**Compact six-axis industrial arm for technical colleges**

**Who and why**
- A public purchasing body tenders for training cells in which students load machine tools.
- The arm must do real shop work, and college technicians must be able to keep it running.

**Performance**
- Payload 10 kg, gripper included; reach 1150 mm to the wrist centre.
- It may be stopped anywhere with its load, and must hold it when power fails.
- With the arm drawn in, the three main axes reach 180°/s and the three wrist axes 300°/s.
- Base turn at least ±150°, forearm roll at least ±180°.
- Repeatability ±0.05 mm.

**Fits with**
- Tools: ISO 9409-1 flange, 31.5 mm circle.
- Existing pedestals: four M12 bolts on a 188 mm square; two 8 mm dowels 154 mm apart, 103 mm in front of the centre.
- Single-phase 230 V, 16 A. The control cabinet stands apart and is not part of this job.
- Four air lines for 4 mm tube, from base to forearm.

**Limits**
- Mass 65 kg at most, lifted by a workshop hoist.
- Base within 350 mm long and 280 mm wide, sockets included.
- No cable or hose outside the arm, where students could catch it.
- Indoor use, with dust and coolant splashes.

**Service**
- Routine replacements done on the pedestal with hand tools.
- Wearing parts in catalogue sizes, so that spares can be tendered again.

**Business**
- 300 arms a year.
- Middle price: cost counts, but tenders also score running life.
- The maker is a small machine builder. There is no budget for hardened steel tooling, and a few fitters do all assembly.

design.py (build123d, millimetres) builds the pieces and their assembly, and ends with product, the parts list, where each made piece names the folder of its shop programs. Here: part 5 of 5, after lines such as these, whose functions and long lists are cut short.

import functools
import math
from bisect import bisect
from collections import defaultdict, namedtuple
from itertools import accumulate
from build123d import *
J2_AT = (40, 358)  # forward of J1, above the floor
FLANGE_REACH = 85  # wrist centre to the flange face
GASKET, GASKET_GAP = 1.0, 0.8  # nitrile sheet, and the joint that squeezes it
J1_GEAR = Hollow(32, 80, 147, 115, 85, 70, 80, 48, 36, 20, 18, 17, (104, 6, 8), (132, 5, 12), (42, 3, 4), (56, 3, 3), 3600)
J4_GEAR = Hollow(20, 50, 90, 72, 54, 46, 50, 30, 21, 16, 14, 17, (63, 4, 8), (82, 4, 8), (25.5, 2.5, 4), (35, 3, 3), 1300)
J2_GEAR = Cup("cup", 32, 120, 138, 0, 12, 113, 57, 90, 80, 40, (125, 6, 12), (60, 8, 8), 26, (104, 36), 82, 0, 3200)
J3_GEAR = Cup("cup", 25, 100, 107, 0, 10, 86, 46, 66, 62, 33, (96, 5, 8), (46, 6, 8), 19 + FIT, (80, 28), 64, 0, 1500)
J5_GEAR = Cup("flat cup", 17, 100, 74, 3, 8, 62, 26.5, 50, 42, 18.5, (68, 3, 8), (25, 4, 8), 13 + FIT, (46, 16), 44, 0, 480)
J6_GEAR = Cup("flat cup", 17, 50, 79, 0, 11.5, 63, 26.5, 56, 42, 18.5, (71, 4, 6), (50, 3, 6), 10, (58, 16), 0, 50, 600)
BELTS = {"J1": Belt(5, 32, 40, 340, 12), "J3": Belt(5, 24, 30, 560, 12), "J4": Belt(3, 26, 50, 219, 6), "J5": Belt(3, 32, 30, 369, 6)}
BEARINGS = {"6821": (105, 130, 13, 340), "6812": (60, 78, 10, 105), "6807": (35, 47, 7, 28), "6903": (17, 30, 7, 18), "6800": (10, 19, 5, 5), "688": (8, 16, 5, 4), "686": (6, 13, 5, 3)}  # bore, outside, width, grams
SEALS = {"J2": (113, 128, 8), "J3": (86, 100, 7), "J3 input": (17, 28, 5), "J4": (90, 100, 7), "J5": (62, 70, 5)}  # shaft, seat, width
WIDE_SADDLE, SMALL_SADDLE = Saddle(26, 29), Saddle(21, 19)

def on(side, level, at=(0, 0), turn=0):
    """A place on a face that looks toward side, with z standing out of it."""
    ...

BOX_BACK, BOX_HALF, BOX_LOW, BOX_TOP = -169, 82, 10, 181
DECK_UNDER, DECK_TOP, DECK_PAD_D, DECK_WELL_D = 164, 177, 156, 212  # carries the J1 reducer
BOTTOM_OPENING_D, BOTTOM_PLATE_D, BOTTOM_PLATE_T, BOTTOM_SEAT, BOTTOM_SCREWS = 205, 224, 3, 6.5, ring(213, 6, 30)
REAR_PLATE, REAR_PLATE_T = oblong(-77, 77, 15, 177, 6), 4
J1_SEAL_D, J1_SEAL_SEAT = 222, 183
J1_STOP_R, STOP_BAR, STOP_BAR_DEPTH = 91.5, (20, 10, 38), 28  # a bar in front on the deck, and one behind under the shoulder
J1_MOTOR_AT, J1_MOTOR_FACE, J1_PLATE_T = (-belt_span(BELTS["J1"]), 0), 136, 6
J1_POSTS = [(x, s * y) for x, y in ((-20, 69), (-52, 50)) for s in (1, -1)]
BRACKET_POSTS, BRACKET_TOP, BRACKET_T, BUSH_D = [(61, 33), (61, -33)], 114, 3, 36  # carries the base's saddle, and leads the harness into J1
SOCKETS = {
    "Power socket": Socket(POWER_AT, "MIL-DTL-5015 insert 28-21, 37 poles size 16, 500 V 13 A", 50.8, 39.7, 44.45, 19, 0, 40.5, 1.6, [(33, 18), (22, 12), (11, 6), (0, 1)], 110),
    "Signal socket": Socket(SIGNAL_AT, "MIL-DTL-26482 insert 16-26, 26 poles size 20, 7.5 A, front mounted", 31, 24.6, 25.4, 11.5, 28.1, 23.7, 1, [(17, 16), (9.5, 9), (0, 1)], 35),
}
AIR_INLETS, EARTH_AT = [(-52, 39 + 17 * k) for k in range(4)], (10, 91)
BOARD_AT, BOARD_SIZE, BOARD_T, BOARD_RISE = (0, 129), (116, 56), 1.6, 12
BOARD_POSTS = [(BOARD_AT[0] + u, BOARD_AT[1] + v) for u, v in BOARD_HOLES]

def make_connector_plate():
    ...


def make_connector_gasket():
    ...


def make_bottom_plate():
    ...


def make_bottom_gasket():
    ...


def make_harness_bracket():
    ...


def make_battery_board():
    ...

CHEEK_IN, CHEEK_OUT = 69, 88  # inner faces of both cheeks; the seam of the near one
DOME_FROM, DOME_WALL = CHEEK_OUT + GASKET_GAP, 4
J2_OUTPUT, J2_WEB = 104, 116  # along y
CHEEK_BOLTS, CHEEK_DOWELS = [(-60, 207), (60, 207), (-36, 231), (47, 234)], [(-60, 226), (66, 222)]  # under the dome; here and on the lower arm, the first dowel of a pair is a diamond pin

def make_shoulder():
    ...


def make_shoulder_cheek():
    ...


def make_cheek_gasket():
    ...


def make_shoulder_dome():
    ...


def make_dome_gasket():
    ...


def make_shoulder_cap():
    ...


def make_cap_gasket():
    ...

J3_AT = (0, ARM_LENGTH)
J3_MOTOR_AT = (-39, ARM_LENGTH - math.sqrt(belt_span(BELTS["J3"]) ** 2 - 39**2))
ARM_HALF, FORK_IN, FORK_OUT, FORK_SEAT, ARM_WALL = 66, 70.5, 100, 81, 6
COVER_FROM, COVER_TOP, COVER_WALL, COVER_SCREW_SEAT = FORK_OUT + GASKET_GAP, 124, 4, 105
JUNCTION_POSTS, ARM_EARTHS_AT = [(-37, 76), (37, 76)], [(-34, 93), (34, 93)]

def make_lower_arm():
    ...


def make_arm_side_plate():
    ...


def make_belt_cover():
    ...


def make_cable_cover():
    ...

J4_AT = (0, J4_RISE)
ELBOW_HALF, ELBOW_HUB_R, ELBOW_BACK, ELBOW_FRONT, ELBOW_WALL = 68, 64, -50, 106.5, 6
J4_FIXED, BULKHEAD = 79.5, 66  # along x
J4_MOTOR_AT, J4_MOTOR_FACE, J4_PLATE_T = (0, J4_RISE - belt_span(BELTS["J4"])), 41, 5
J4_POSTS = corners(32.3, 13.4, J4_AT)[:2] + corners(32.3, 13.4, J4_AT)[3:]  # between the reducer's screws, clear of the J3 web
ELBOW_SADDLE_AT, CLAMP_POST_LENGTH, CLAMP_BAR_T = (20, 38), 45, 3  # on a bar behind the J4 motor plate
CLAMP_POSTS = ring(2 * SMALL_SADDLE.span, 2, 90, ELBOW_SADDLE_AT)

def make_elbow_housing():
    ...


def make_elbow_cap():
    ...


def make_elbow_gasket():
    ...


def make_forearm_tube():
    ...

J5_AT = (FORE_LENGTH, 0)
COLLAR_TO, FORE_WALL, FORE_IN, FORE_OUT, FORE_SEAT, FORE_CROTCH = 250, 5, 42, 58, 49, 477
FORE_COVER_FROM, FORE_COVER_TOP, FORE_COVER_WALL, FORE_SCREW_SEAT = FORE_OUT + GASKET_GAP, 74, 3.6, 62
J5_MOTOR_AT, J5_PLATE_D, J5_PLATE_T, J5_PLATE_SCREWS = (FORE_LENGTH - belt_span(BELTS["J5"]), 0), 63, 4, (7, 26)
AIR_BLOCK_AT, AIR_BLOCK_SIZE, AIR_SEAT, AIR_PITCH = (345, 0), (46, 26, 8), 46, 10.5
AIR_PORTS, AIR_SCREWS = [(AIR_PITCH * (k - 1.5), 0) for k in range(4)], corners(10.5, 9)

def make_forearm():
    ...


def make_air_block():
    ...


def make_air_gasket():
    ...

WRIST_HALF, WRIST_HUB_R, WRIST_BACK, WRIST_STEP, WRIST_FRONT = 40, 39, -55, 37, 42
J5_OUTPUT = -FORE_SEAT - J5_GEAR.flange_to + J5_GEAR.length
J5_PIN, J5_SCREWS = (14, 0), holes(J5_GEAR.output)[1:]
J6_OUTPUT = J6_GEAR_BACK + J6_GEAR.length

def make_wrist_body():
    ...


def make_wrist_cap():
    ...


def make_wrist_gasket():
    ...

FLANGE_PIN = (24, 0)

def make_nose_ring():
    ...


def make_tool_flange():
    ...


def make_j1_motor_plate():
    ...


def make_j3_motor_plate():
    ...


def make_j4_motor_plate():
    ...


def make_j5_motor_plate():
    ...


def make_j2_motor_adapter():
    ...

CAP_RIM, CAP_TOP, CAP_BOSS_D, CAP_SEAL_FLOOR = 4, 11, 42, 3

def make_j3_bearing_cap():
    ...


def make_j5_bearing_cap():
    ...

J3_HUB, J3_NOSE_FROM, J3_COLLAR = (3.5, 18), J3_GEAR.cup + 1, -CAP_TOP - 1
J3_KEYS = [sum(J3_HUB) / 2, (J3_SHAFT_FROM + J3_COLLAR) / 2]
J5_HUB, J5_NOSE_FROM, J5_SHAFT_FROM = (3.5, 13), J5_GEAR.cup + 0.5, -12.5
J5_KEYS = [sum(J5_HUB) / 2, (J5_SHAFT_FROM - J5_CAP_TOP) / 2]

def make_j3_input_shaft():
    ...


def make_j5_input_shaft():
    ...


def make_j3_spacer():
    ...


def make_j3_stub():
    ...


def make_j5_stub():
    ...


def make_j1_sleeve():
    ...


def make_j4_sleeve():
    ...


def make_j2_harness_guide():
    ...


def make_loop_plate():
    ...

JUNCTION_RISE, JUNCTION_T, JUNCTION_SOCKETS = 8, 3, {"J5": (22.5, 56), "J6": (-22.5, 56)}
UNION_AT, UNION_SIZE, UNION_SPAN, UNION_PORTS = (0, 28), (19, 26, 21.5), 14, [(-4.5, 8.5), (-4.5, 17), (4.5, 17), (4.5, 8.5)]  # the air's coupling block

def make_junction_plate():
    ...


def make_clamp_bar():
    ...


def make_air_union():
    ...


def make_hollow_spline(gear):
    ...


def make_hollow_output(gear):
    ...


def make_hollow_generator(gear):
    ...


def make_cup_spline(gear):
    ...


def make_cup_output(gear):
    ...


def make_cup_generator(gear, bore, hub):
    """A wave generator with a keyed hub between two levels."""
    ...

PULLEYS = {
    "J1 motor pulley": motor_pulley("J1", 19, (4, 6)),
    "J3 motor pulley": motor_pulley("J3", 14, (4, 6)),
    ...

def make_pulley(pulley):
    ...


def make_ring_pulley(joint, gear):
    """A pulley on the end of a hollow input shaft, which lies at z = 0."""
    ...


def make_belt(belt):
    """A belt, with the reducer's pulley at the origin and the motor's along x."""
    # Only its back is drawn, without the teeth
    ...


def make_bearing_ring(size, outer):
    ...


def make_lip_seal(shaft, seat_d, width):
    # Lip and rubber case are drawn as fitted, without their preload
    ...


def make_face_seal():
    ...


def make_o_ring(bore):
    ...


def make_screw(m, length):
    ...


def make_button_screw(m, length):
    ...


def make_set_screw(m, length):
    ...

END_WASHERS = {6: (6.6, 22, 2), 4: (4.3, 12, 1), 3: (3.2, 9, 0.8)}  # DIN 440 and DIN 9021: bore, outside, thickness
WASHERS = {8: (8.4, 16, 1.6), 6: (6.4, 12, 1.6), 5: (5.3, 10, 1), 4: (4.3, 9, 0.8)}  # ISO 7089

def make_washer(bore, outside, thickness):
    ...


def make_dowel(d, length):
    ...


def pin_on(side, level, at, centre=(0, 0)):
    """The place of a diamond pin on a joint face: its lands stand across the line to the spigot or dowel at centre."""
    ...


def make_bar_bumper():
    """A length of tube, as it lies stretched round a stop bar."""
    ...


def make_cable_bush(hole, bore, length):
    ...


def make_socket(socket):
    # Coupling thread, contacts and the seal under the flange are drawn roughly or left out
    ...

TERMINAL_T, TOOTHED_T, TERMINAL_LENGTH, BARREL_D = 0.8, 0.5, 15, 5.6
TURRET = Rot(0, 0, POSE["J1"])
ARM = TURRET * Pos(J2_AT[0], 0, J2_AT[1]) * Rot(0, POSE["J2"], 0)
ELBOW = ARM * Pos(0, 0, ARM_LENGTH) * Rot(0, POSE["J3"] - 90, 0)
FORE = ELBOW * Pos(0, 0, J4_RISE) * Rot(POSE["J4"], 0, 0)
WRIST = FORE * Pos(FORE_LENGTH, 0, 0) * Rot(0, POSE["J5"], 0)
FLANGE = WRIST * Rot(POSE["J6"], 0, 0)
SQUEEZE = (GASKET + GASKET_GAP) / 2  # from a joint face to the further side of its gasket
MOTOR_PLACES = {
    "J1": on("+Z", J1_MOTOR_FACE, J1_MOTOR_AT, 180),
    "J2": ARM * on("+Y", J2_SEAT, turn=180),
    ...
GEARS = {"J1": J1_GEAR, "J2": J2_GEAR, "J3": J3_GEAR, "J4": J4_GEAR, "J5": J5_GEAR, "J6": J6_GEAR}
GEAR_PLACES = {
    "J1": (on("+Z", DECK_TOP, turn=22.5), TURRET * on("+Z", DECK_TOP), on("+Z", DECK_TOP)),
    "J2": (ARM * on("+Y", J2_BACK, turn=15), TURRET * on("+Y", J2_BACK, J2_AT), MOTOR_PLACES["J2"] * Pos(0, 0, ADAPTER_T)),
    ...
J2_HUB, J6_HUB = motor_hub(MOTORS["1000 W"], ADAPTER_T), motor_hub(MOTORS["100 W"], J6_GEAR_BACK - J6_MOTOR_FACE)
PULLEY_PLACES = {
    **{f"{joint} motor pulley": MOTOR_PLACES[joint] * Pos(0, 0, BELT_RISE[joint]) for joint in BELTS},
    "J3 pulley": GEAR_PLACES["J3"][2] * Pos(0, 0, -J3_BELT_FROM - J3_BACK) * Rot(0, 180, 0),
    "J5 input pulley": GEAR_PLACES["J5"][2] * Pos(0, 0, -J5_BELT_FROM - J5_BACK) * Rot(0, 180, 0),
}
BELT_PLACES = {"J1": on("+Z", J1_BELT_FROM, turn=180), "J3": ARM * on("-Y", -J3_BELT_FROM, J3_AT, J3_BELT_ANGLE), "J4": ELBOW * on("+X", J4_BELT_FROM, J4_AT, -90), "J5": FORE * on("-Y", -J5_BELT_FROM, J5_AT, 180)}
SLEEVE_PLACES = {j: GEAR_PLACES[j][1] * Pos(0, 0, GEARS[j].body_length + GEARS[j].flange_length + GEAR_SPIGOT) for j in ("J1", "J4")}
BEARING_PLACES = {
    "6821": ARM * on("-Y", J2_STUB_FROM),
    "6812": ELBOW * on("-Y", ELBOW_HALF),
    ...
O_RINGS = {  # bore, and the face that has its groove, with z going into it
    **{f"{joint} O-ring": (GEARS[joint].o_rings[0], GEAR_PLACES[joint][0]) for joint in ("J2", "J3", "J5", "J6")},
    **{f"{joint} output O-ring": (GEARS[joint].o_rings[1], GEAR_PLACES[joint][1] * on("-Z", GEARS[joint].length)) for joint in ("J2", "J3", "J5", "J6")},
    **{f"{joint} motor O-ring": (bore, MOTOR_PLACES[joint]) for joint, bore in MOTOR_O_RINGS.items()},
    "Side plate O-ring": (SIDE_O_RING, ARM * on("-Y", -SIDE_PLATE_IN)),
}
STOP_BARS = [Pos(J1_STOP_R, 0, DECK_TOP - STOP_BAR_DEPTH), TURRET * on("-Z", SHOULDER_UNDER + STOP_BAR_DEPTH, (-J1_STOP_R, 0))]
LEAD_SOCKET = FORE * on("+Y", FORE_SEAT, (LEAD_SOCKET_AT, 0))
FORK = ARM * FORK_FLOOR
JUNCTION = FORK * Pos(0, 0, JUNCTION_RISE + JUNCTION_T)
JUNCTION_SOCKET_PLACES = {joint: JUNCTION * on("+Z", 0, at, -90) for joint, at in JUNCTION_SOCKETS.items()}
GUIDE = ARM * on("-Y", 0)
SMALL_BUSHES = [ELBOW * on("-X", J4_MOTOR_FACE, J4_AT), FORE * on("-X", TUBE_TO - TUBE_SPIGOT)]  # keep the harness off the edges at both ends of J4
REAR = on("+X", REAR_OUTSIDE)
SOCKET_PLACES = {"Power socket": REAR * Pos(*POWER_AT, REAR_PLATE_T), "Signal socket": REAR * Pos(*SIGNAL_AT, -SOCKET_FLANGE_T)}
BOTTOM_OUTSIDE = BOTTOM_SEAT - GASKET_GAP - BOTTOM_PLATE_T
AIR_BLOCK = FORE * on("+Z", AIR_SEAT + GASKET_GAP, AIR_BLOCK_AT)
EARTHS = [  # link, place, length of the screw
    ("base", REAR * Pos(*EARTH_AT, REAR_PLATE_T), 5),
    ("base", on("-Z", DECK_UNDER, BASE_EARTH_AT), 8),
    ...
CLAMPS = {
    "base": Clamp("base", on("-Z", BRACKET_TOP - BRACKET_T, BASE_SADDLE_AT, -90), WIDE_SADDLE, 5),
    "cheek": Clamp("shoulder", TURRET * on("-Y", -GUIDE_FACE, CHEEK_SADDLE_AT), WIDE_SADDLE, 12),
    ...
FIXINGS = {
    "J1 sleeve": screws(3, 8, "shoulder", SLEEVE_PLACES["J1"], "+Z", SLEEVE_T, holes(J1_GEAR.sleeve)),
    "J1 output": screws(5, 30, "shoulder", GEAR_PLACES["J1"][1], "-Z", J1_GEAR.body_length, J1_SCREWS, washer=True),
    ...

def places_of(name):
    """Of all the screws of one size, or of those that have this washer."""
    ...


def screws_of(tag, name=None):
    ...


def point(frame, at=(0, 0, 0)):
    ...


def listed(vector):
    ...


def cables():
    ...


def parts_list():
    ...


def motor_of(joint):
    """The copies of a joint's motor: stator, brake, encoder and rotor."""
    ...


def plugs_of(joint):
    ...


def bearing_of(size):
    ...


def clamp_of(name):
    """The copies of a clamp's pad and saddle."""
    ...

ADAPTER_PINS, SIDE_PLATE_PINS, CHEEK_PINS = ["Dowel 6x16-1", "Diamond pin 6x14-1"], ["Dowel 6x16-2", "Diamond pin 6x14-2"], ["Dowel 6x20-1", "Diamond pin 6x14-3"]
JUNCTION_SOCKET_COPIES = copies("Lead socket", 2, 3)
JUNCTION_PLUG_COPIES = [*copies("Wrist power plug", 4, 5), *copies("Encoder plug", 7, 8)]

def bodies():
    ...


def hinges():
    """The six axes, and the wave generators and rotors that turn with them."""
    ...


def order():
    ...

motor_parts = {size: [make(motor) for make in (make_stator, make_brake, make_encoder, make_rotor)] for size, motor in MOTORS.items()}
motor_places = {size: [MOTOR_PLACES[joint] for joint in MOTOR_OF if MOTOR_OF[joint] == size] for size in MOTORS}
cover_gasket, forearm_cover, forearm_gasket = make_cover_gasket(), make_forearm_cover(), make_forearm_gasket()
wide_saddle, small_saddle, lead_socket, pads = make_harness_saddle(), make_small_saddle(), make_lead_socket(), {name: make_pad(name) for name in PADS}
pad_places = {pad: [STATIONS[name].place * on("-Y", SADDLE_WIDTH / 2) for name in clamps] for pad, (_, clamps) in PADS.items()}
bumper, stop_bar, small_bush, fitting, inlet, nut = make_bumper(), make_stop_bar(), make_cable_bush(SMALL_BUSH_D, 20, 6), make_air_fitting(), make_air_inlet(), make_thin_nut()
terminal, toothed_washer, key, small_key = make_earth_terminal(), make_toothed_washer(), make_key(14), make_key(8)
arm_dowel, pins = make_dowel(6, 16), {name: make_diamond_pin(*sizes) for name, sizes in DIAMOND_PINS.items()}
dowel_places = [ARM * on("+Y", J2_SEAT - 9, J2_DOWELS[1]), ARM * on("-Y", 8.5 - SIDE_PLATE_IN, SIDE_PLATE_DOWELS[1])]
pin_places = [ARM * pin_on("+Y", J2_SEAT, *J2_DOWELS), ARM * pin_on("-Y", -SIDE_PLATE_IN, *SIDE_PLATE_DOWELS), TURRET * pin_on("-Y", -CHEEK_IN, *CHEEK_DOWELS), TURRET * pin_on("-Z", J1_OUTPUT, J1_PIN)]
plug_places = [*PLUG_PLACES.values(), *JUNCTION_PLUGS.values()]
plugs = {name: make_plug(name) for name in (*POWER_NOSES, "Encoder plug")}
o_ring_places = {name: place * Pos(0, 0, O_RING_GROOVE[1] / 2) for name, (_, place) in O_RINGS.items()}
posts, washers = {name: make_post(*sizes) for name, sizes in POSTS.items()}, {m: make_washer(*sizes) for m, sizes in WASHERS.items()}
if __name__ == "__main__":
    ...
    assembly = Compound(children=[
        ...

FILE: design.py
        on("+X", BOX_BACK - SQUEEZE) * make_connector_gasket(),  # Connector gasket-1
        REAR * make_connector_plate(),  # Connector plate-1
        *[REAR * Pos(*at, REAR_PLATE_T) * posts["Board post"] for at in BOARD_POSTS],  # Board post
        REAR * Pos(*BOARD_AT, BOARD_RISE) * make_battery_board(),  # Battery board-1
        SOCKET_PLACES["Power socket"] * make_socket(SOCKETS["Power socket"]),  # Power socket-1
        SOCKET_PLACES["Signal socket"] * make_socket(SOCKETS["Signal socket"]),  # Signal socket-1
        *[REAR * on("-Z", 0, at) * inlet for at in AIR_INLETS],  # Air inlet
        *[REAR * Pos(*at, REAR_PLATE_T) * nut for at in AIR_INLETS],  # Nut M8
        *[place * terminal for _, place, _ in EARTHS],  # Earth terminal
        *[place * Pos(0, 0, TERMINAL_T) * toothed_washer for _, place, _ in EARTHS],  # Toothed washer
        Pos(0, 0, BOTTOM_SEAT - SQUEEZE) * make_bottom_gasket(),  # Bottom gasket-1
        Pos(0, 0, BOTTOM_OUTSIDE) * make_bottom_plate(),  # Bottom plate-1
        *[on("-Z", DECK_UNDER, at) * posts["Bracket post"] for at in BRACKET_POSTS],  # Bracket post
        Pos(0, 0, BRACKET_TOP - BRACKET_T) * make_harness_bracket(),  # Harness bracket-1
        Pos(0, 0, BRACKET_TOP) * make_cable_bush(BUSH_D, 28, BRACKET_T + 6),  # Cable bush-1
        Pos(0, 0, J1_SEAL_SEAT) * make_face_seal(),  # J1 seal-1
        *[place * stop_bar for place in STOP_BARS],  # Stop bar
        Pos(J1_STOP_R, 0, DECK_TOP) * make_bar_bumper(),  # Bar bumper-1
        *[FIXINGS[f"{joint} stop"].places[0] * bumper for joint in ("J2", "J3")],  # Bumper

        GEAR_PLACES["J1"][0] * make_hollow_spline(J1_GEAR),  # J1 circular spline-1
        GEAR_PLACES["J1"][1] * make_hollow_output(J1_GEAR),  # J1 flexspline-1
        GEAR_PLACES["J1"][2] * make_hollow_generator(J1_GEAR),  # J1 wave generator-1
        SLEEVE_PLACES["J1"] * make_j1_sleeve(),  # J1 sleeve-1
        GEAR_PLACES["J1"][2] * Pos(0, 0, -J1_GEAR.tail) * make_ring_pulley("J1", J1_GEAR),  # J1 pulley-1
        *[on("-Z", DECK_UNDER, at) * posts["J1 post"] for at in J1_POSTS],  # J1 post
        Pos(0, 0, J1_MOTOR_FACE) * make_j1_motor_plate(),  # J1 motor plate-1
        BELT_PLACES["J1"] * make_belt(BELTS["J1"]),  # J1 belt-1
        TURRET * make_shoulder(),  # Shoulder-1
        TURRET * make_shoulder_cheek(),  # Shoulder cheek-1
        TURRET * on("-Y", SQUEEZE - GASKET_GAP - CHEEK_IN) * make_cheek_gasket(),  # Cheek gasket-1
        TURRET * on("-Y", 9.5 - CHEEK_IN, CHEEK_DOWELS[1]) * make_dowel(6, 20),  # Dowel 6x20-1
        TURRET * on("-Y", SQUEEZE - DOME_FROM) * make_dome_gasket(),  # Dome gasket-1
        TURRET * make_shoulder_dome(),  # Shoulder dome-1
        TURRET * on("-Y", J2_WEB + SQUEEZE, J2_AT) * make_cap_gasket(),  # Cap gasket-1
        TURRET * on("+Y", J2_WEB + GASKET_GAP, J2_AT) * make_shoulder_cap(),  # Shoulder cap-1
        TURRET * on("-Y", -CHEEK_OUT) * make_loop_plate(),  # Loop plate-1
        GUIDE * make_j2_harness_guide(),  # J2 harness guide-1
        *[clamp.place * wide_saddle for clamp in CLAMPS.values() if clamp.size == WIDE_SADDLE],  # Harness saddle
        *[clamp.place * small_saddle for clamp in CLAMPS.values() if clamp.size == SMALL_SADDLE],  # Small saddle
        *[place * pads["Harness pad"] for place in pad_places["Harness pad"]],  # Harness pad
        *[place * pads["Elbow pad"] for place in pad_places["Elbow pad"]],  # Elbow pad
        *[place * pads["Forearm pad"] for place in pad_places["Forearm pad"]],  # Forearm pad
        TURRET * on("+Y", 83, J2_AT) * make_lip_seal(*SEALS["J2"]),  # J2 seal-1
        GEAR_PLACES["J2"][0] * make_cup_spline(J2_GEAR),  # J2 circular spline-1
        GEAR_PLACES["J2"][1] * make_cup_output(J2_GEAR),  # J2 flexspline-1
        GEAR_PLACES["J2"][2] * make_cup_generator(J2_GEAR, 19, J2_HUB),  # J2 wave generator-1
        GEAR_PLACES["J2"][2] * Pos(0, 0, J2_HUB[1]) * make_washer(*END_WASHERS[6]),  # End washer M6-1
        MOTOR_PLACES["J2"] * make_j2_motor_adapter(),  # J2 motor adapter-1
        ARM * make_lower_arm(),  # Lower arm-1
        ARM * make_arm_side_plate(),  # Arm side plate-1
        *[place * arm_dowel for place in dowel_places],  # Dowel 6x16
        *[place * pins["Diamond pin 6x14"] for place in pin_places],  # Diamond pin 6x14
        *[ARM * on("-Y", y) * cover_gasket for y in (SQUEEZE - COVER_FROM, FORK_OUT + SQUEEZE)],  # Cover gasket
        ARM * make_belt_cover(),  # Belt cover-1
        ARM * make_cable_cover(),  # Cable cover-1
        ARM * on("-Y", -FORK_SEAT, J3_MOTOR_AT) * make_j3_motor_plate(),  # J3 motor plate-1
        BELT_PLACES["J3"] * make_belt(BELTS["J3"]),  # J3 belt-1
        GEAR_PLACES["J3"][0] * make_cup_spline(J3_GEAR),  # J3 circular spline-1
        GEAR_PLACES["J3"][1] * make_cup_output(J3_GEAR),  # J3 flexspline-1
        GEAR_PLACES["J3"][2] * make_cup_generator(J3_GEAR, 14, J3_HUB),  # J3 wave generator-1
        GEAR_PLACES["J3"][2] * make_j3_input_shaft(),  # J3 input shaft-1
        GEAR_PLACES["J3"][2] * make_j3_spacer(),  # J3 spacer-1
        *[GEAR_PLACES["J3"][2] * Pos(0, 0, level) * key for level in J3_KEYS],  # Key
        GEAR_PLACES["J3"][0] * Pos(0, 0, -CAP_SEAL_FLOOR) * make_lip_seal(*SEALS["J3 input"]),  # J3 input seal-1
        GEAR_PLACES["J3"][2] * Pos(0, 0, J3_NOSE_FROM + BEARINGS["6800"][2]) * make_washer(*END_WASHERS[4]),  # End washer M4-1
        GEAR_PLACES["J3"][0] * on("-Z", 0) * make_j3_bearing_cap(),  # J3 bearing cap-1
        ARM * on("+Y", FORK_SEAT, J3_AT) * make_j3_stub(),  # J3 stub-1
        *[FORK * Pos(*at) * posts["Junction post"] for at in JUNCTION_POSTS],  # Junction post
        JUNCTION * Pos(0, 0, -JUNCTION_T) * make_junction_plate(),  # Junction plate-1
        JUNCTION * Pos(*UNION_AT) * make_air_union(),  # Air union-1
        ELBOW * make_elbow_housing(),  # Elbow housing-1
        ELBOW * on("+Y", -ELBOW_HALF) * make_lip_seal(*SEALS["J3"]),  # J3 seal-1
        ELBOW * on("+X", ELBOW_BACK - SQUEEZE) * make_elbow_gasket(),  # Elbow gasket-1
        ELBOW * make_elbow_cap(),  # Elbow cap-1
        ELBOW * on("-X", ELBOW_FRONT, J4_AT) * make_lip_seal(*SEALS["J4"]),  # J4 seal-1
        GEAR_PLACES["J4"][0] * make_hollow_spline(J4_GEAR),  # J4 circular spline-1
        GEAR_PLACES["J4"][1] * make_hollow_output(J4_GEAR),  # J4 flexspline-1
        GEAR_PLACES["J4"][2] * make_hollow_generator(J4_GEAR),  # J4 wave generator-1
        SLEEVE_PLACES["J4"] * make_j4_sleeve(),  # J4 sleeve-1
        GEAR_PLACES["J4"][2] * Pos(0, 0, -J4_GEAR.tail) * make_ring_pulley("J4", J4_GEAR),  # J4 pulley-1
        *[ELBOW * on("-X", BULKHEAD, at) * posts["J4 post"] for at in J4_POSTS],  # J4 post
        ELBOW * on("+X", J4_MOTOR_FACE) * make_j4_motor_plate(),  # J4 motor plate-1
        *[ELBOW * on("-X", J4_MOTOR_FACE, at) * posts["Clamp post"] for at in CLAMP_POSTS],  # Clamp post
        CLAMPS["elbow"].place * Pos(0, 0, -CLAMP_BAR_T) * make_clamp_bar(),  # Clamp bar-1
        *[place * small_bush for place in SMALL_BUSHES],  # Small cable bush
        BELT_PLACES["J4"] * make_belt(BELTS["J4"]),  # J4 belt-1
        FORE * on("+X", 0) * make_forearm_tube(),  # Forearm tube-1
        FORE * make_forearm(),  # Forearm-1
        *[FORE * on("-Y", y) * forearm_gasket for y in (SQUEEZE - FORE_COVER_FROM, FORE_OUT + SQUEEZE)],  # Forearm gasket
        *[FORE * Rot(roll, 0, 0) * forearm_cover for roll in (180, 0)],  # Forearm cover
        AIR_BLOCK * Pos(0, 0, -SQUEEZE) * make_air_gasket(),  # Air gasket-1
        AIR_BLOCK * make_air_block(),  # Air block-1
        *[AIR_BLOCK * on(side, level, at) * fitting for side, level in (("+Z", AIR_BLOCK_SIZE[2]), ("-Z", 0)) for at in AIR_PORTS],  # Air fitting
        FORE * on("-Y", -FORE_SEAT, J5_MOTOR_AT) * make_j5_motor_plate(),  # J5 motor plate-1
        BELT_PLACES["J5"] * make_belt(BELTS["J5"]),  # J5 belt-1
        GEAR_PLACES["J5"][0] * make_cup_spline(J5_GEAR),  # J5 circular spline-1
        GEAR_PLACES["J5"][1] * make_cup_output(J5_GEAR),  # J5 flexspline-1
        GEAR_PLACES["J5"][2] * make_cup_generator(J5_GEAR, 8, J5_HUB),  # J5 wave generator-1
        GEAR_PLACES["J5"][2] * make_j5_input_shaft(),  # J5 input shaft-1
        *[GEAR_PLACES["J5"][2] * Pos(0, 0, level) * small_key for level in J5_KEYS],  # Small key
        GEAR_PLACES["J5"][0] * on("-Z", 0) * make_j5_bearing_cap(),  # J5 bearing cap-1
        *[place * lead_socket for place in (LEAD_SOCKET, *JUNCTION_SOCKET_PLACES.values())],  # Lead socket
        FORE * on("+Y", FORE_SEAT, J5_AT) * make_j5_stub(),  # J5 stub-1
        WRIST * make_wrist_body(),  # Wrist body-1
        WRIST * pin_on("-Y", J5_OUTPUT, J5_PIN) * pins["Diamond pin 4x10"],  # Diamond pin 4x10-1
        WRIST * on("+Y", -WRIST_HALF) * make_lip_seal(*SEALS["J5"]),  # J5 seal-1
        WRIST * on("+X", WRIST_BACK - SQUEEZE) * make_wrist_gasket(),  # Wrist gasket-1
        WRIST * make_wrist_cap(),  # Wrist cap-1
        WRIST * on("+X", 0) * make_nose_ring(),  # Nose ring-1
        GEAR_PLACES["J6"][0] * make_cup_spline(J6_GEAR),  # J6 circular spline-1
        GEAR_PLACES["J6"][1] * make_cup_output(J6_GEAR),  # J6 flexspline-1
        GEAR_PLACES["J6"][2] * make_cup_generator(J6_GEAR, 8, J6_HUB),  # J6 wave generator-1
        GEAR_PLACES["J6"][2] * Pos(0, 0, J6_HUB[1]) * make_washer(*END_WASHERS[3]),  # End washer M3-1
        FLANGE * on("+X", 0) * make_tool_flange(),  # Tool flange-1
        FLANGE * pin_on("-X", J6_OUTPUT, FLANGE_PIN) * pins["Diamond pin 3x11"],  # Diamond pin 3x11-1
        *[place * motor_parts["1000 W"][0] for place in motor_places["1000 W"]],  # Motor 1000 W stator
        *[place * motor_parts["1000 W"][1] for place in motor_places["1000 W"]],  # Motor 1000 W brake
        *[place * motor_parts["1000 W"][2] for place in motor_places["1000 W"]],  # Motor 1000 W encoder
        *[place * motor_parts["1000 W"][3] for place in motor_places["1000 W"]],  # Motor 1000 W rotor
        *[place * motor_parts["750 W"][0] for place in motor_places["750 W"]],  # Motor 750 W stator
        *[place * motor_parts["750 W"][1] for place in motor_places["750 W"]],  # Motor 750 W brake
        *[place * motor_parts["750 W"][2] for place in motor_places["750 W"]],  # Motor 750 W encoder
        *[place * motor_parts["750 W"][3] for place in motor_places["750 W"]],  # Motor 750 W rotor
        *[place * motor_parts["600 W"][0] for place in motor_places["600 W"]],  # Motor 600 W stator
        *[place * motor_parts["600 W"][1] for place in motor_places["600 W"]],  # Motor 600 W brake
        *[place * motor_parts["600 W"][2] for place in motor_places["600 W"]],  # Motor 600 W encoder
        *[place * motor_parts["600 W"][3] for place in motor_places["600 W"]],  # Motor 600 W rotor
        *[place * motor_parts["150 W"][0] for place in motor_places["150 W"]],  # Motor 150 W stator
        *[place * motor_parts["150 W"][1] for place in motor_places["150 W"]],  # Motor 150 W brake
        *[place * motor_parts["150 W"][2] for place in motor_places["150 W"]],  # Motor 150 W encoder
        *[place * motor_parts["150 W"][3] for place in motor_places["150 W"]],  # Motor 150 W rotor
        *[place * motor_parts["100 W"][0] for place in motor_places["100 W"]],  # Motor 100 W stator
        *[place * motor_parts["100 W"][1] for place in motor_places["100 W"]],  # Motor 100 W brake
        *[place * motor_parts["100 W"][2] for place in motor_places["100 W"]],  # Motor 100 W encoder
        *[place * motor_parts["100 W"][3] for place in motor_places["100 W"]],  # Motor 100 W rotor
        PULLEY_PLACES["J1 motor pulley"] * make_pulley(PULLEYS["J1 motor pulley"]),  # J1 motor pulley-1
        PULLEY_PLACES["J3 motor pulley"] * make_pulley(PULLEYS["J3 motor pulley"]),  # J3 motor pulley-1
        PULLEY_PLACES["J4 motor pulley"] * make_pulley(PULLEYS["J4 motor pulley"]),  # J4 motor pulley-1
        PULLEY_PLACES["J5 motor pulley"] * make_pulley(PULLEYS["J5 motor pulley"]),  # J5 motor pulley-1
        PULLEY_PLACES["J3 pulley"] * make_pulley(PULLEYS["J3 pulley"]),  # J3 pulley-1
        PULLEY_PLACES["J5 input pulley"] * make_pulley(PULLEYS["J5 input pulley"]),  # J5 input pulley-1
        BEARING_PLACES["6821"] * make_bearing_ring("6821", False),  # Bearing 6821 inner ring-1
        BEARING_PLACES["6821"] * make_bearing_ring("6821", True),  # Bearing 6821 outer ring-1
        BEARING_PLACES["6812"] * make_bearing_ring("6812", False),  # Bearing 6812 inner ring-1
        BEARING_PLACES["6812"] * make_bearing_ring("6812", True),  # Bearing 6812 outer ring-1
        BEARING_PLACES["6807"] * make_bearing_ring("6807", False),  # Bearing 6807 inner ring-1
        BEARING_PLACES["6807"] * make_bearing_ring("6807", True),  # Bearing 6807 outer ring-1
        BEARING_PLACES["6903"] * make_bearing_ring("6903", False),  # Bearing 6903 inner ring-1
        BEARING_PLACES["6903"] * make_bearing_ring("6903", True),  # Bearing 6903 outer ring-1
        BEARING_PLACES["6800"] * make_bearing_ring("6800", False),  # Bearing 6800 inner ring-1
        BEARING_PLACES["6800"] * make_bearing_ring("6800", True),  # Bearing 6800 outer ring-1
        BEARING_PLACES["688"] * make_bearing_ring("688", False),  # Bearing 688 inner ring-1
        BEARING_PLACES["688"] * make_bearing_ring("688", True),  # Bearing 688 outer ring-1
        BEARING_PLACES["686"] * make_bearing_ring("686", False),  # Bearing 686 inner ring-1
        BEARING_PLACES["686"] * make_bearing_ring("686", True),  # Bearing 686 outer ring-1
        o_ring_places["J2 O-ring"] * make_o_ring(O_RINGS["J2 O-ring"][0]),  # J2 O-ring-1
        o_ring_places["J3 O-ring"] * make_o_ring(O_RINGS["J3 O-ring"][0]),  # J3 O-ring-1
        o_ring_places["J5 O-ring"] * make_o_ring(O_RINGS["J5 O-ring"][0]),  # J5 O-ring-1
        o_ring_places["J6 O-ring"] * make_o_ring(O_RINGS["J6 O-ring"][0]),  # J6 O-ring-1
        o_ring_places["J2 output O-ring"] * make_o_ring(O_RINGS["J2 output O-ring"][0]),  # J2 output O-ring-1
        o_ring_places["J3 output O-ring"] * make_o_ring(O_RINGS["J3 output O-ring"][0]),  # J3 output O-ring-1
        o_ring_places["J5 output O-ring"] * make_o_ring(O_RINGS["J5 output O-ring"][0]),  # J5 output O-ring-1
        o_ring_places["J6 output O-ring"] * make_o_ring(O_RINGS["J6 output O-ring"][0]),  # J6 output O-ring-1
        o_ring_places["J2 motor O-ring"] * make_o_ring(O_RINGS["J2 motor O-ring"][0]),  # J2 motor O-ring-1
        o_ring_places["J6 motor O-ring"] * make_o_ring(O_RINGS["J6 motor O-ring"][0]),  # J6 motor O-ring-1
        o_ring_places["Side plate O-ring"] * make_o_ring(O_RINGS["Side plate O-ring"][0]),  # Side plate O-ring-1
        *[place * plugs["Power plug"] for place, _ in plug_places[:3]],  # Power plug
        *[place * plugs["Wrist power plug"] for place, _ in plug_places[3:]],  # Wrist power plug
        *[place * plugs["Encoder plug"] for _, place in plug_places],  # Encoder plug
        *[place * Pos(0, 0, -WASHERS[8][2]) * washers[8] for place in places_of("Washer M8")],  # Washer M8
        *[place * Pos(0, 0, -WASHERS[6][2]) * washers[6] for place in places_of("Washer M6")],  # Washer M6
        *[place * Pos(0, 0, -WASHERS[5][2]) * washers[5] for place in places_of("Washer M5")],  # Washer M5
        *[place * Pos(0, 0, -WASHERS[4][2]) * washers[4] for place in places_of("Washer M4")],  # Washer M4
        *[place * make_screw(2.5, 16) for place in places_of("Screw M2.5x16")],  # Screw M2.5x16
        *[place * make_screw(3, 4) for place in places_of("Screw M3x4")],  # Screw M3x4
        *[place * make_screw(3, 6) for place in places_of("Screw M3x6")],  # Screw M3x6
        *[place * make_screw(3, 8) for place in places_of("Screw M3x8")],  # Screw M3x8
        *[place * make_screw(3, 10) for place in places_of("Screw M3x10")],  # Screw M3x10
        *[place * make_screw(3, 12) for place in places_of("Screw M3x12")],  # Screw M3x12
        *[place * make_screw(3, 20) for place in places_of("Screw M3x20")],  # Screw M3x20
        *[place * make_screw(4, 5) for place in places_of("Screw M4x5")],  # Screw M4x5
        *[place * make_screw(4, 6) for place in places_of("Screw M4x6")],  # Screw M4x6
        *[place * make_screw(4, 8) for place in places_of("Screw M4x8")],  # Screw M4x8
        *[place * make_screw(4, 10) for place in places_of("Screw M4x10")],  # Screw M4x10
        *[place * make_screw(4, 12) for place in places_of("Screw M4x12")],  # Screw M4x12
        *[place * make_screw(4, 14) for place in places_of("Screw M4x14")],  # Screw M4x14
        *[place * make_screw(4, 20) for place in places_of("Screw M4x20")],  # Screw M4x20
        *[place * make_screw(4, 25) for place in places_of("Screw M4x25")],  # Screw M4x25
        *[place * make_screw(5, 12) for place in places_of("Screw M5x12")],  # Screw M5x12
        *[place * make_screw(5, 14) for place in places_of("Screw M5x14")],  # Screw M5x14
        *[place * make_screw(5, 22) for place in places_of("Screw M5x22")],  # Screw M5x22
        *[place * make_screw(5, 30) for place in places_of("Screw M5x30")],  # Screw M5x30
        *[place * make_screw(6, 10) for place in places_of("Screw M6x10")],  # Screw M6x10
        *[place * make_screw(6, 14) for place in places_of("Screw M6x14")],  # Screw M6x14
        *[place * make_screw(6, 16) for place in places_of("Screw M6x16")],  # Screw M6x16
        *[place * make_screw(6, 20) for place in places_of("Screw M6x20")],  # Screw M6x20
        *[place * make_screw(6, 22) for place in places_of("Screw M6x22")],  # Screw M6x22
        *[place * make_screw(6, 25) for place in places_of("Screw M6x25")],  # Screw M6x25
        *[place * make_screw(6, 30) for place in places_of("Screw M6x30")],  # Screw M6x30
        *[place * make_screw(8, 25) for place in places_of("Screw M8x25")],  # Screw M8x25
        *[place * make_screw(12, 16) for place in places_of("Screw M12x16")],  # Screw M12x16
        *[place * make_screw(12, 20) for place in places_of("Screw M12x20")],  # Screw M12x20
        *[place * make_button_screw(3, 8) for place in places_of("Button screw M3x8")],  # Button screw M3x8
        *[place * make_button_screw(10, 12) for place in places_of("Button screw M10x12")],  # Button screw M10x12
        *[place * make_set_screw(3, 4) for place in places_of("Set screw M3x4")],  # Set screw M3x4
        *[place * make_set_screw(4, 6) for place in places_of("Set screw M4x6")],  # Set screw M4x6
        *[place * make_set_screw(6, 6) for place in places_of("Set screw M6x6")],  # Set screw M6x6
    ])
    product = {
        "name": "Six-axis industrial arm, 10 kg, 1150 mm",
        "yearly": 300,
        "pieces": parts_list(),
        "bodies": bodies(),
        "joins": [
            *([f"{joint} seal-1", housing, "press"] for joint, housing in (("J1", "Base-1"), ("J2", "Shoulder-1"), ("J3", "Elbow housing-1"), ("J3 input", "J3 bearing cap-1"), ("J4", "Elbow housing-1"), ("J5", "Wrist body-1"))),
            # Thin rings don't bear a press fit. They are set in medium retaining compound, which a puller breaks. A support bearing has one ring set so, and the other slides;
            # the end screw clamps the inner ring of the 6800.
            *([ring_copy, holder, "glue"] for size, holders in (("6821", ("Arm side plate-1", None)), ("6812", (None, "Elbow housing-1")), ("6807", (None, "Wrist body-1")), ("6903", ("J3 input shaft-1", "J3 bearing cap-1")),
                                                                ("6800", (None, "J3 flexspline-1")), ("688", ("J5 input shaft-1", "J5 bearing cap-1")), ("686", ("J5 input shaft-1", "J5 flexspline-1")))
              for ring_copy, holder in zip(bearing_of(size), holders) if holder),
            ["J5 wave generator-1", "J5 input shaft-1", "glue"],
            ["Stop bar-1", "Base-1", "glue"],
            ["Stop bar-2", "Shoulder-1", "glue"],
            ["Bar bumper-1", "Stop bar-1", "press"],
            *([f"Bumper-{k}", *screws_of(f"{joint} stop"), "press"] for k, joint in enumerate(("J2", "J3"), 1)),
            *([bush, holder, "press"] for bush, holder in (("Cable bush-1", "Harness bracket-1"), ("Small cable bush-1", "J4 motor plate-1"), ("Small cable bush-2", "Forearm-1"))),
            *([pin, "Shoulder-1", "press"] for pin in (*CHEEK_PINS, "Diamond pin 6x14-4")),
            *([pin, "Lower arm-1", "press"] for pin in ADAPTER_PINS + SIDE_PLATE_PINS),
            ["Diamond pin 4x10-1", "Wrist body-1", "press"],
            ["Diamond pin 3x11-1", "Tool flange-1", "press"],
            # The saddles are lined with the self-adhesive tape, so that no pad creeps out from under them.
            *([*clamp_of(name), "glue"] for name in CLAMPS),
            # The plugs are the ends of the harness, and latch in their sockets
            *([plug, "Lead socket-1" if joint == "J6" else motor_of(joint)[1], "press"] for joint in GEARS for plug in plugs_of(joint)),
            *([plug, socket, "press"] for plug, socket in zip(JUNCTION_PLUG_COPIES, 2 * JUNCTION_SOCKET_COPIES)),
        ],
        "joints": hinges(),
        "couples": [
            *({"follows": f"{joint} input", "drive": joint, "ratio": gear.ratio if joint == "J2" else -gear.ratio, "between": [f"{joint} wave generator-1", f"{joint} flexspline-1"], "unit": True} for joint, gear in GEARS.items()),
            *({"follows": f"{joint} rotor", "drive": f"{joint} input", "between": [f"{joint} motor pulley-1", driven], "belt": f"{joint} belt-1"}
              for joint, driven in (("J1", "J1 pulley-1"), ("J3", "J3 pulley-1"), ("J4", "J4 pulley-1"), ("J5", "J5 input pulley-1"))),
        ],
        # Rated is the lesser of the motor's lasting torque through its gearing and the reducer's limit for average torque; peak is the reducer's limit for starts and stops.
        # Load diagram: 10 kg with its centre up to 50 mm from the flange at full reach, and 8 kg up to 150 mm. Stretched level with that load, weight alone takes 76% of J3's rating and 98% of J2's,
        # whose hub has no room for a larger reducer: the arm passes through that pose, and waits in it on its brakes. The controller adds up each reducer's average torque over the cycle, and stops at the limit.
        # The speeds are those of the drawn-in arm; it accelerates more gently as it stretches, which keeps the peaks and the moment on the J1 bearing within their limits.
        "drives": [
            {"joint": joint, "by": motor_of(joint)[::3], "rated": rated, "peak": peak, "speed": speed, "brake": True}
            for joint, rated, peak, speed in (("J1", 175, 395, 250), ("J2", 280, 459, 210), ("J3", 140, 204, 250), ("J4", 22, 66, 365), ("J5", 22, 37, 375), ("J6", 11, 23, 700))
        ],
        "tools": [{"on": "Tool flange-1", "at": listed(point(FLANGE, (FLANGE_REACH, 0, 0))), "payload_kg": 10}],
        # The cabinet, which is left out, takes 230 V at 3 kVA and holds six drives and the two-channel stop circuit.
        # Rails: motor phases, 220 V from each drive, 10 A at J2's peak; brakes, 24 V 2.5 A from the cabinet; encoders, 5 V 1.2 A from the cabinet, fused on the board; encoder backup, 3.6 V 0.3 mA from the cell on the board.
        # Power socket -> an orange cable to each of J1 to J6: three phases and earth from its drive, and its brake from the drive's brake output (0.75 mm2 to J1, J2 and J3, 0.3 mm2 to the wrist, each guarded by its drive).
        # Signal socket -> grey trunk -> battery board -> a green cable to each encoder: 5 V, backup and the serial pair, which also reports the motor's temperature.
        # The stop button, on the cabinet and its pendant, takes the torque off all six drives and drops the brakes. Four blue tubes carry the tool's air.
        # The leads of J5 and J6 and the air tubes are parted at the junction under the cable cover, where the forearm's own harness plugs in.
        # A green and yellow wire of 1.5 mm2 runs from the power socket to an earth screw on the connector plate and on every link up to the wrist. J6 has black flying leads, plugged in under the far forearm cover.
        "cables": cables(),
        "order": order(),
        "show": [
            {"move": {"J1": -70, "J2": 55, "J3": 5, "J5": 12.5, "J6": 90}, "seconds": 1.2},
            {"move": {"J2": 75, "J3": 10, "J5": -12.5}, "seconds": 0.6},
            {"move": {"J2": 40, "J3": -5, "J5": 37.5}, "seconds": 0.7},
            {"move": {"J1": 105, "J2": 30, "J3": -30, "J4": 90, "J5": -100, "J6": -180}, "seconds": 1.5},
            {"move": {"J2": 70, "J3": -5, "J4": 0, "J5": 7.5, "J6": 0}, "seconds": 0.9},
            {"move": {"J1": 0, "J2": 0, "J3": 0, "J5": 0}, "seconds": 1.2},
        ],
        "stands": False,
        "mounted": ["Base-1"],
        "spec": {"grams": 55000, "volts": 230, "mates": [["Tool flange-1", "PCD 31.5"]], "loads": [{"on": "Tool flange-1", "newtons": 250, "way": [0, 0, -1], "at": listed(point(FLANGE, (FLANGE_REACH, 0, 0)))}]},
    }
